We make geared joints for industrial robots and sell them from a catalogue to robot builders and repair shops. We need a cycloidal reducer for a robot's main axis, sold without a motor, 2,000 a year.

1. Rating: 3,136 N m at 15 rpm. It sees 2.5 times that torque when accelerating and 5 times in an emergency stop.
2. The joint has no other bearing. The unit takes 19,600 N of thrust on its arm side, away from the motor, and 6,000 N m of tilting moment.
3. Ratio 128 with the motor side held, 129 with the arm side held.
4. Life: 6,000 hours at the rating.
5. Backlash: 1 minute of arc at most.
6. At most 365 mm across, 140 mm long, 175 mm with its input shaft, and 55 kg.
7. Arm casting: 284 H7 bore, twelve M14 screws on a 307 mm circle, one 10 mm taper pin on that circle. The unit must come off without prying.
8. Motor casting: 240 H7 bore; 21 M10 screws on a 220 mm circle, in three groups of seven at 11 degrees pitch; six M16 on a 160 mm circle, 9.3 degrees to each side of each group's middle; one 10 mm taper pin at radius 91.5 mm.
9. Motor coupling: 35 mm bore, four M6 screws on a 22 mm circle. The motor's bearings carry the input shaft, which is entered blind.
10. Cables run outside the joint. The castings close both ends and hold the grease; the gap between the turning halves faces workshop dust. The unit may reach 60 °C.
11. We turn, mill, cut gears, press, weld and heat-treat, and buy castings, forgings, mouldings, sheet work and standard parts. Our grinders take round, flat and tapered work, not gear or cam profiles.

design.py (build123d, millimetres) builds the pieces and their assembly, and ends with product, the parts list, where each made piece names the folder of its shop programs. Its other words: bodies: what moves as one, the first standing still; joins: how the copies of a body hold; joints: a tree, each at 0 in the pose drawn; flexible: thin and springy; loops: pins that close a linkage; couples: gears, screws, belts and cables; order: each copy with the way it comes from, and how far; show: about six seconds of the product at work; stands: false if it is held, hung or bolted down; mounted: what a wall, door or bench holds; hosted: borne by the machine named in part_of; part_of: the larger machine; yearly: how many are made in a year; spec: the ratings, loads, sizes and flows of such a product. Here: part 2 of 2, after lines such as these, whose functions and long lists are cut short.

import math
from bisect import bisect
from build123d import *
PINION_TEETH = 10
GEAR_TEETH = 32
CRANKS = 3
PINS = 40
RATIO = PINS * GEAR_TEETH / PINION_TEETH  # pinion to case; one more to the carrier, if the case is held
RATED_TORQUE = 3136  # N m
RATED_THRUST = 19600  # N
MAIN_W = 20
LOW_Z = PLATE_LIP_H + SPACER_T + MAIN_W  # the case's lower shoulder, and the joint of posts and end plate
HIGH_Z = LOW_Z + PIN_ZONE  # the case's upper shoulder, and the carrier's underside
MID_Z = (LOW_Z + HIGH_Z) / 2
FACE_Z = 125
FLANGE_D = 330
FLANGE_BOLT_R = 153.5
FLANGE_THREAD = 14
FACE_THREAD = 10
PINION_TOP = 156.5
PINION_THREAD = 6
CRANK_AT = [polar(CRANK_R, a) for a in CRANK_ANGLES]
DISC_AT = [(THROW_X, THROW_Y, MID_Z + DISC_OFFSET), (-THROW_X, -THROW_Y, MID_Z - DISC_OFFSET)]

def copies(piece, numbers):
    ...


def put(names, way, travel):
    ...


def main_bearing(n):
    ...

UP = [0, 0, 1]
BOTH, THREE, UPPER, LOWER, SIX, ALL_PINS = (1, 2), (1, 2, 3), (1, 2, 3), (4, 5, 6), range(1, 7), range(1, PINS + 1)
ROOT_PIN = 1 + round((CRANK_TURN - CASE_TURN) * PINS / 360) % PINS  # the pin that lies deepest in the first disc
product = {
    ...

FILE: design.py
    "joins": [
        ["Lip seal-1", "Case-1", "press"],
        *[[ring, "Case-1", "press"] for ring in copies("Pin ring", BOTH)],
        ["Main bearing inner ring-1", "Output carrier-1", "press"],
        ["Main bearing inner ring-2", "End plate-1", "press"],
        *[[f"Taper pin-{n}", half, "press"] for n in THREE for half in ("Output carrier-1", "End plate-1")],
        *[[f"Taper bearing cone-{n + end}", f"Crankshaft-{n}", "press"] for n in THREE for end in (0, CRANKS)],
        *[[f"Gear circlip-{n + end}", f"Crankshaft-{n}", "snap"] for n in THREE for end in (0, CRANKS)],
        *[[f"Spur gear-{n}", f"Crankshaft-{n}", "press"] for n in THREE],
        *[[f"{piece}-{n}", "Output carrier-1" if n in UPPER else "End plate-1", how] for piece, how in (("Taper bearing cup", "press"), ("Bore circlip", "snap")) for n in SIX],
    ],
    "joints": [
        {"name": "output", "type": "hinge", "on": "carrier", "moves": "case", "at": [0, 0, MID_Z], "axis": UP},
        *[{"name": f"balls {n}", "type": "hinge", "on": "carrier", "moves": f"balls {n}", "at": [0, 0, z], "axis": UP} for n, z in enumerate((HIGH_Z + MAIN_W / 2, LOW_Z - MAIN_W / 2), 1)],
        # the shaft of the arm's motor carries the pinion
        {"name": "input", "type": "hinge", "on": "carrier", "moves": "pinion", "at": [0, 0, FACE_Z], "axis": UP, "hosted": True},
        *[{"name": f"crank {n}", "type": "hinge", "on": "carrier", "moves": f"crank {n}", "at": [x, y, MID_Z], "axis": UP} for n, (x, y) in enumerate(CRANK_AT, 1)],
        *[{"name": f"disc {n}", "type": "hinge", "on": "crank 1", "moves": f"disc {n}", "at": [CRANK_AT[0][0] + x, CRANK_AT[0][1] + y, z], "axis": UP} for n, (x, y, z) in enumerate(DISC_AT, 1)],
    ],
    "loops": [{"between": [f"disc {n}", f"crank {k}"], "at": [CRANK_AT[k - 1][0] + x, CRANK_AT[k - 1][1] + y, z], "axis": UP} for n, (x, y, z) in enumerate(DISC_AT, 1) for k in (2, 3)],
    "couples": [
        *[{"follows": f"crank {n}", "drive": "input", "ratio": -PINION_TEETH / GEAR_TEETH, "between": [f"Spur gear-{n}", "Input pinion-1"]} for n in THREE],
        {"follows": "output", "drive": "crank 1", "ratio": 1 / PINS, "between": [f"Ring pin-{ROOT_PIN}", "Cycloid disc-1"]},
    ],
    "order": [
        put(["Output carrier-1"], 1, 0),  # it lies face down until the lower circlips are in, and is then turned over
        put(copies("Bore circlip", UPPER), 1, 35),
        put(copies("Crank spacer", UPPER), -1, 75),
        put(copies("Taper bearing cup", UPPER), -1, 75),
        put(main_bearing(1), -1, 70),
        {"group": "case", "steps": [put(["Case-1"], 1, 0), put(["Pin ring-1"], 1, 50)]},
        put(["@case"], -1, 90),
        {"group": "cranks", "steps": [
            put(copies("Crankshaft", THREE), 1, 0),  # a fixture holds them in phase by their flats
            put(copies("Roller set", UPPER), 1, 70),
            put(copies("Roller set", LOWER), -1, 50),
            put(["Cycloid disc-1"], 1, 70),
            put(["Cycloid disc-2"], -1, 50),
            put(copies("Thrust washer", UPPER), 1, 55),
            put(copies("Thrust washer", LOWER), -1, 30),
            put(copies("Taper bearing cone", UPPER), 1, 50),
            put(copies("Taper bearing cone", LOWER), -1, 30),
        ]},
        put(["@cranks"], -1, 115),  # held in the first disc's centre hole, the cranks hang on their washers; the cones find their cups
        put(copies("Ring pin", ALL_PINS), -1, 70),  # one by one; the first, in a root, clocks the case
        put(["Pin ring-2"], -1, 30),
        {"group": "end plate", "steps": [put(["End plate-1"], 1, 0), put(["Main spacer-1"], 1, 30), put(main_bearing(2), 1, 30)]},
        put(["@end plate"], -1, 30),
        put(copies("Taper pin", THREE), -1, 60),
        put(copies("Carrier screw", SIX), -1, 70),
        put(copies("Taper bearing cup", LOWER), -1, 30),  # pressed in until the cranks turn with the drag of their preload
        put(copies("Crank spacer", LOWER), -1, 25),
        put(copies("Bore circlip", LOWER), -1, 25),
        put(["Lip seal-1"], 1, 30),
        put(copies("Gear circlip", LOWER), 1, 25),
        put(copies("Spur gear", THREE), 1, 25),
        put(copies("Gear circlip", UPPER), 1, 15),
        put(["Input pinion-1"], 1, 35),
    ],
    "show": [
        {"move": {"input": 720}, "seconds": 2},
        {"move": {"input": 45 * RATIO}, "seconds": 3},
        {"move": {"input": 0}, "seconds": 3},
    ],
    "spec": {
        "grams": 44300,
        "size": [FLANGE_D, FLANGE_D, PINION_TOP],
        "mates": [["Case-1", f"PCD {2 * FLANGE_BOLT_R:g}"], ["Case-1", f"M{FLANGE_THREAD}"], ["Output carrier-1", f"M{FACE_THREAD}"], ["Input pinion-1", f"M{PINION_THREAD}"]],
        "loads": [{"joint": "output", "newton_metres": RATED_TORQUE}, {"on": "Case-1", "newtons": RATED_THRUST, "way": [0, 0, -1]}],
    },
}
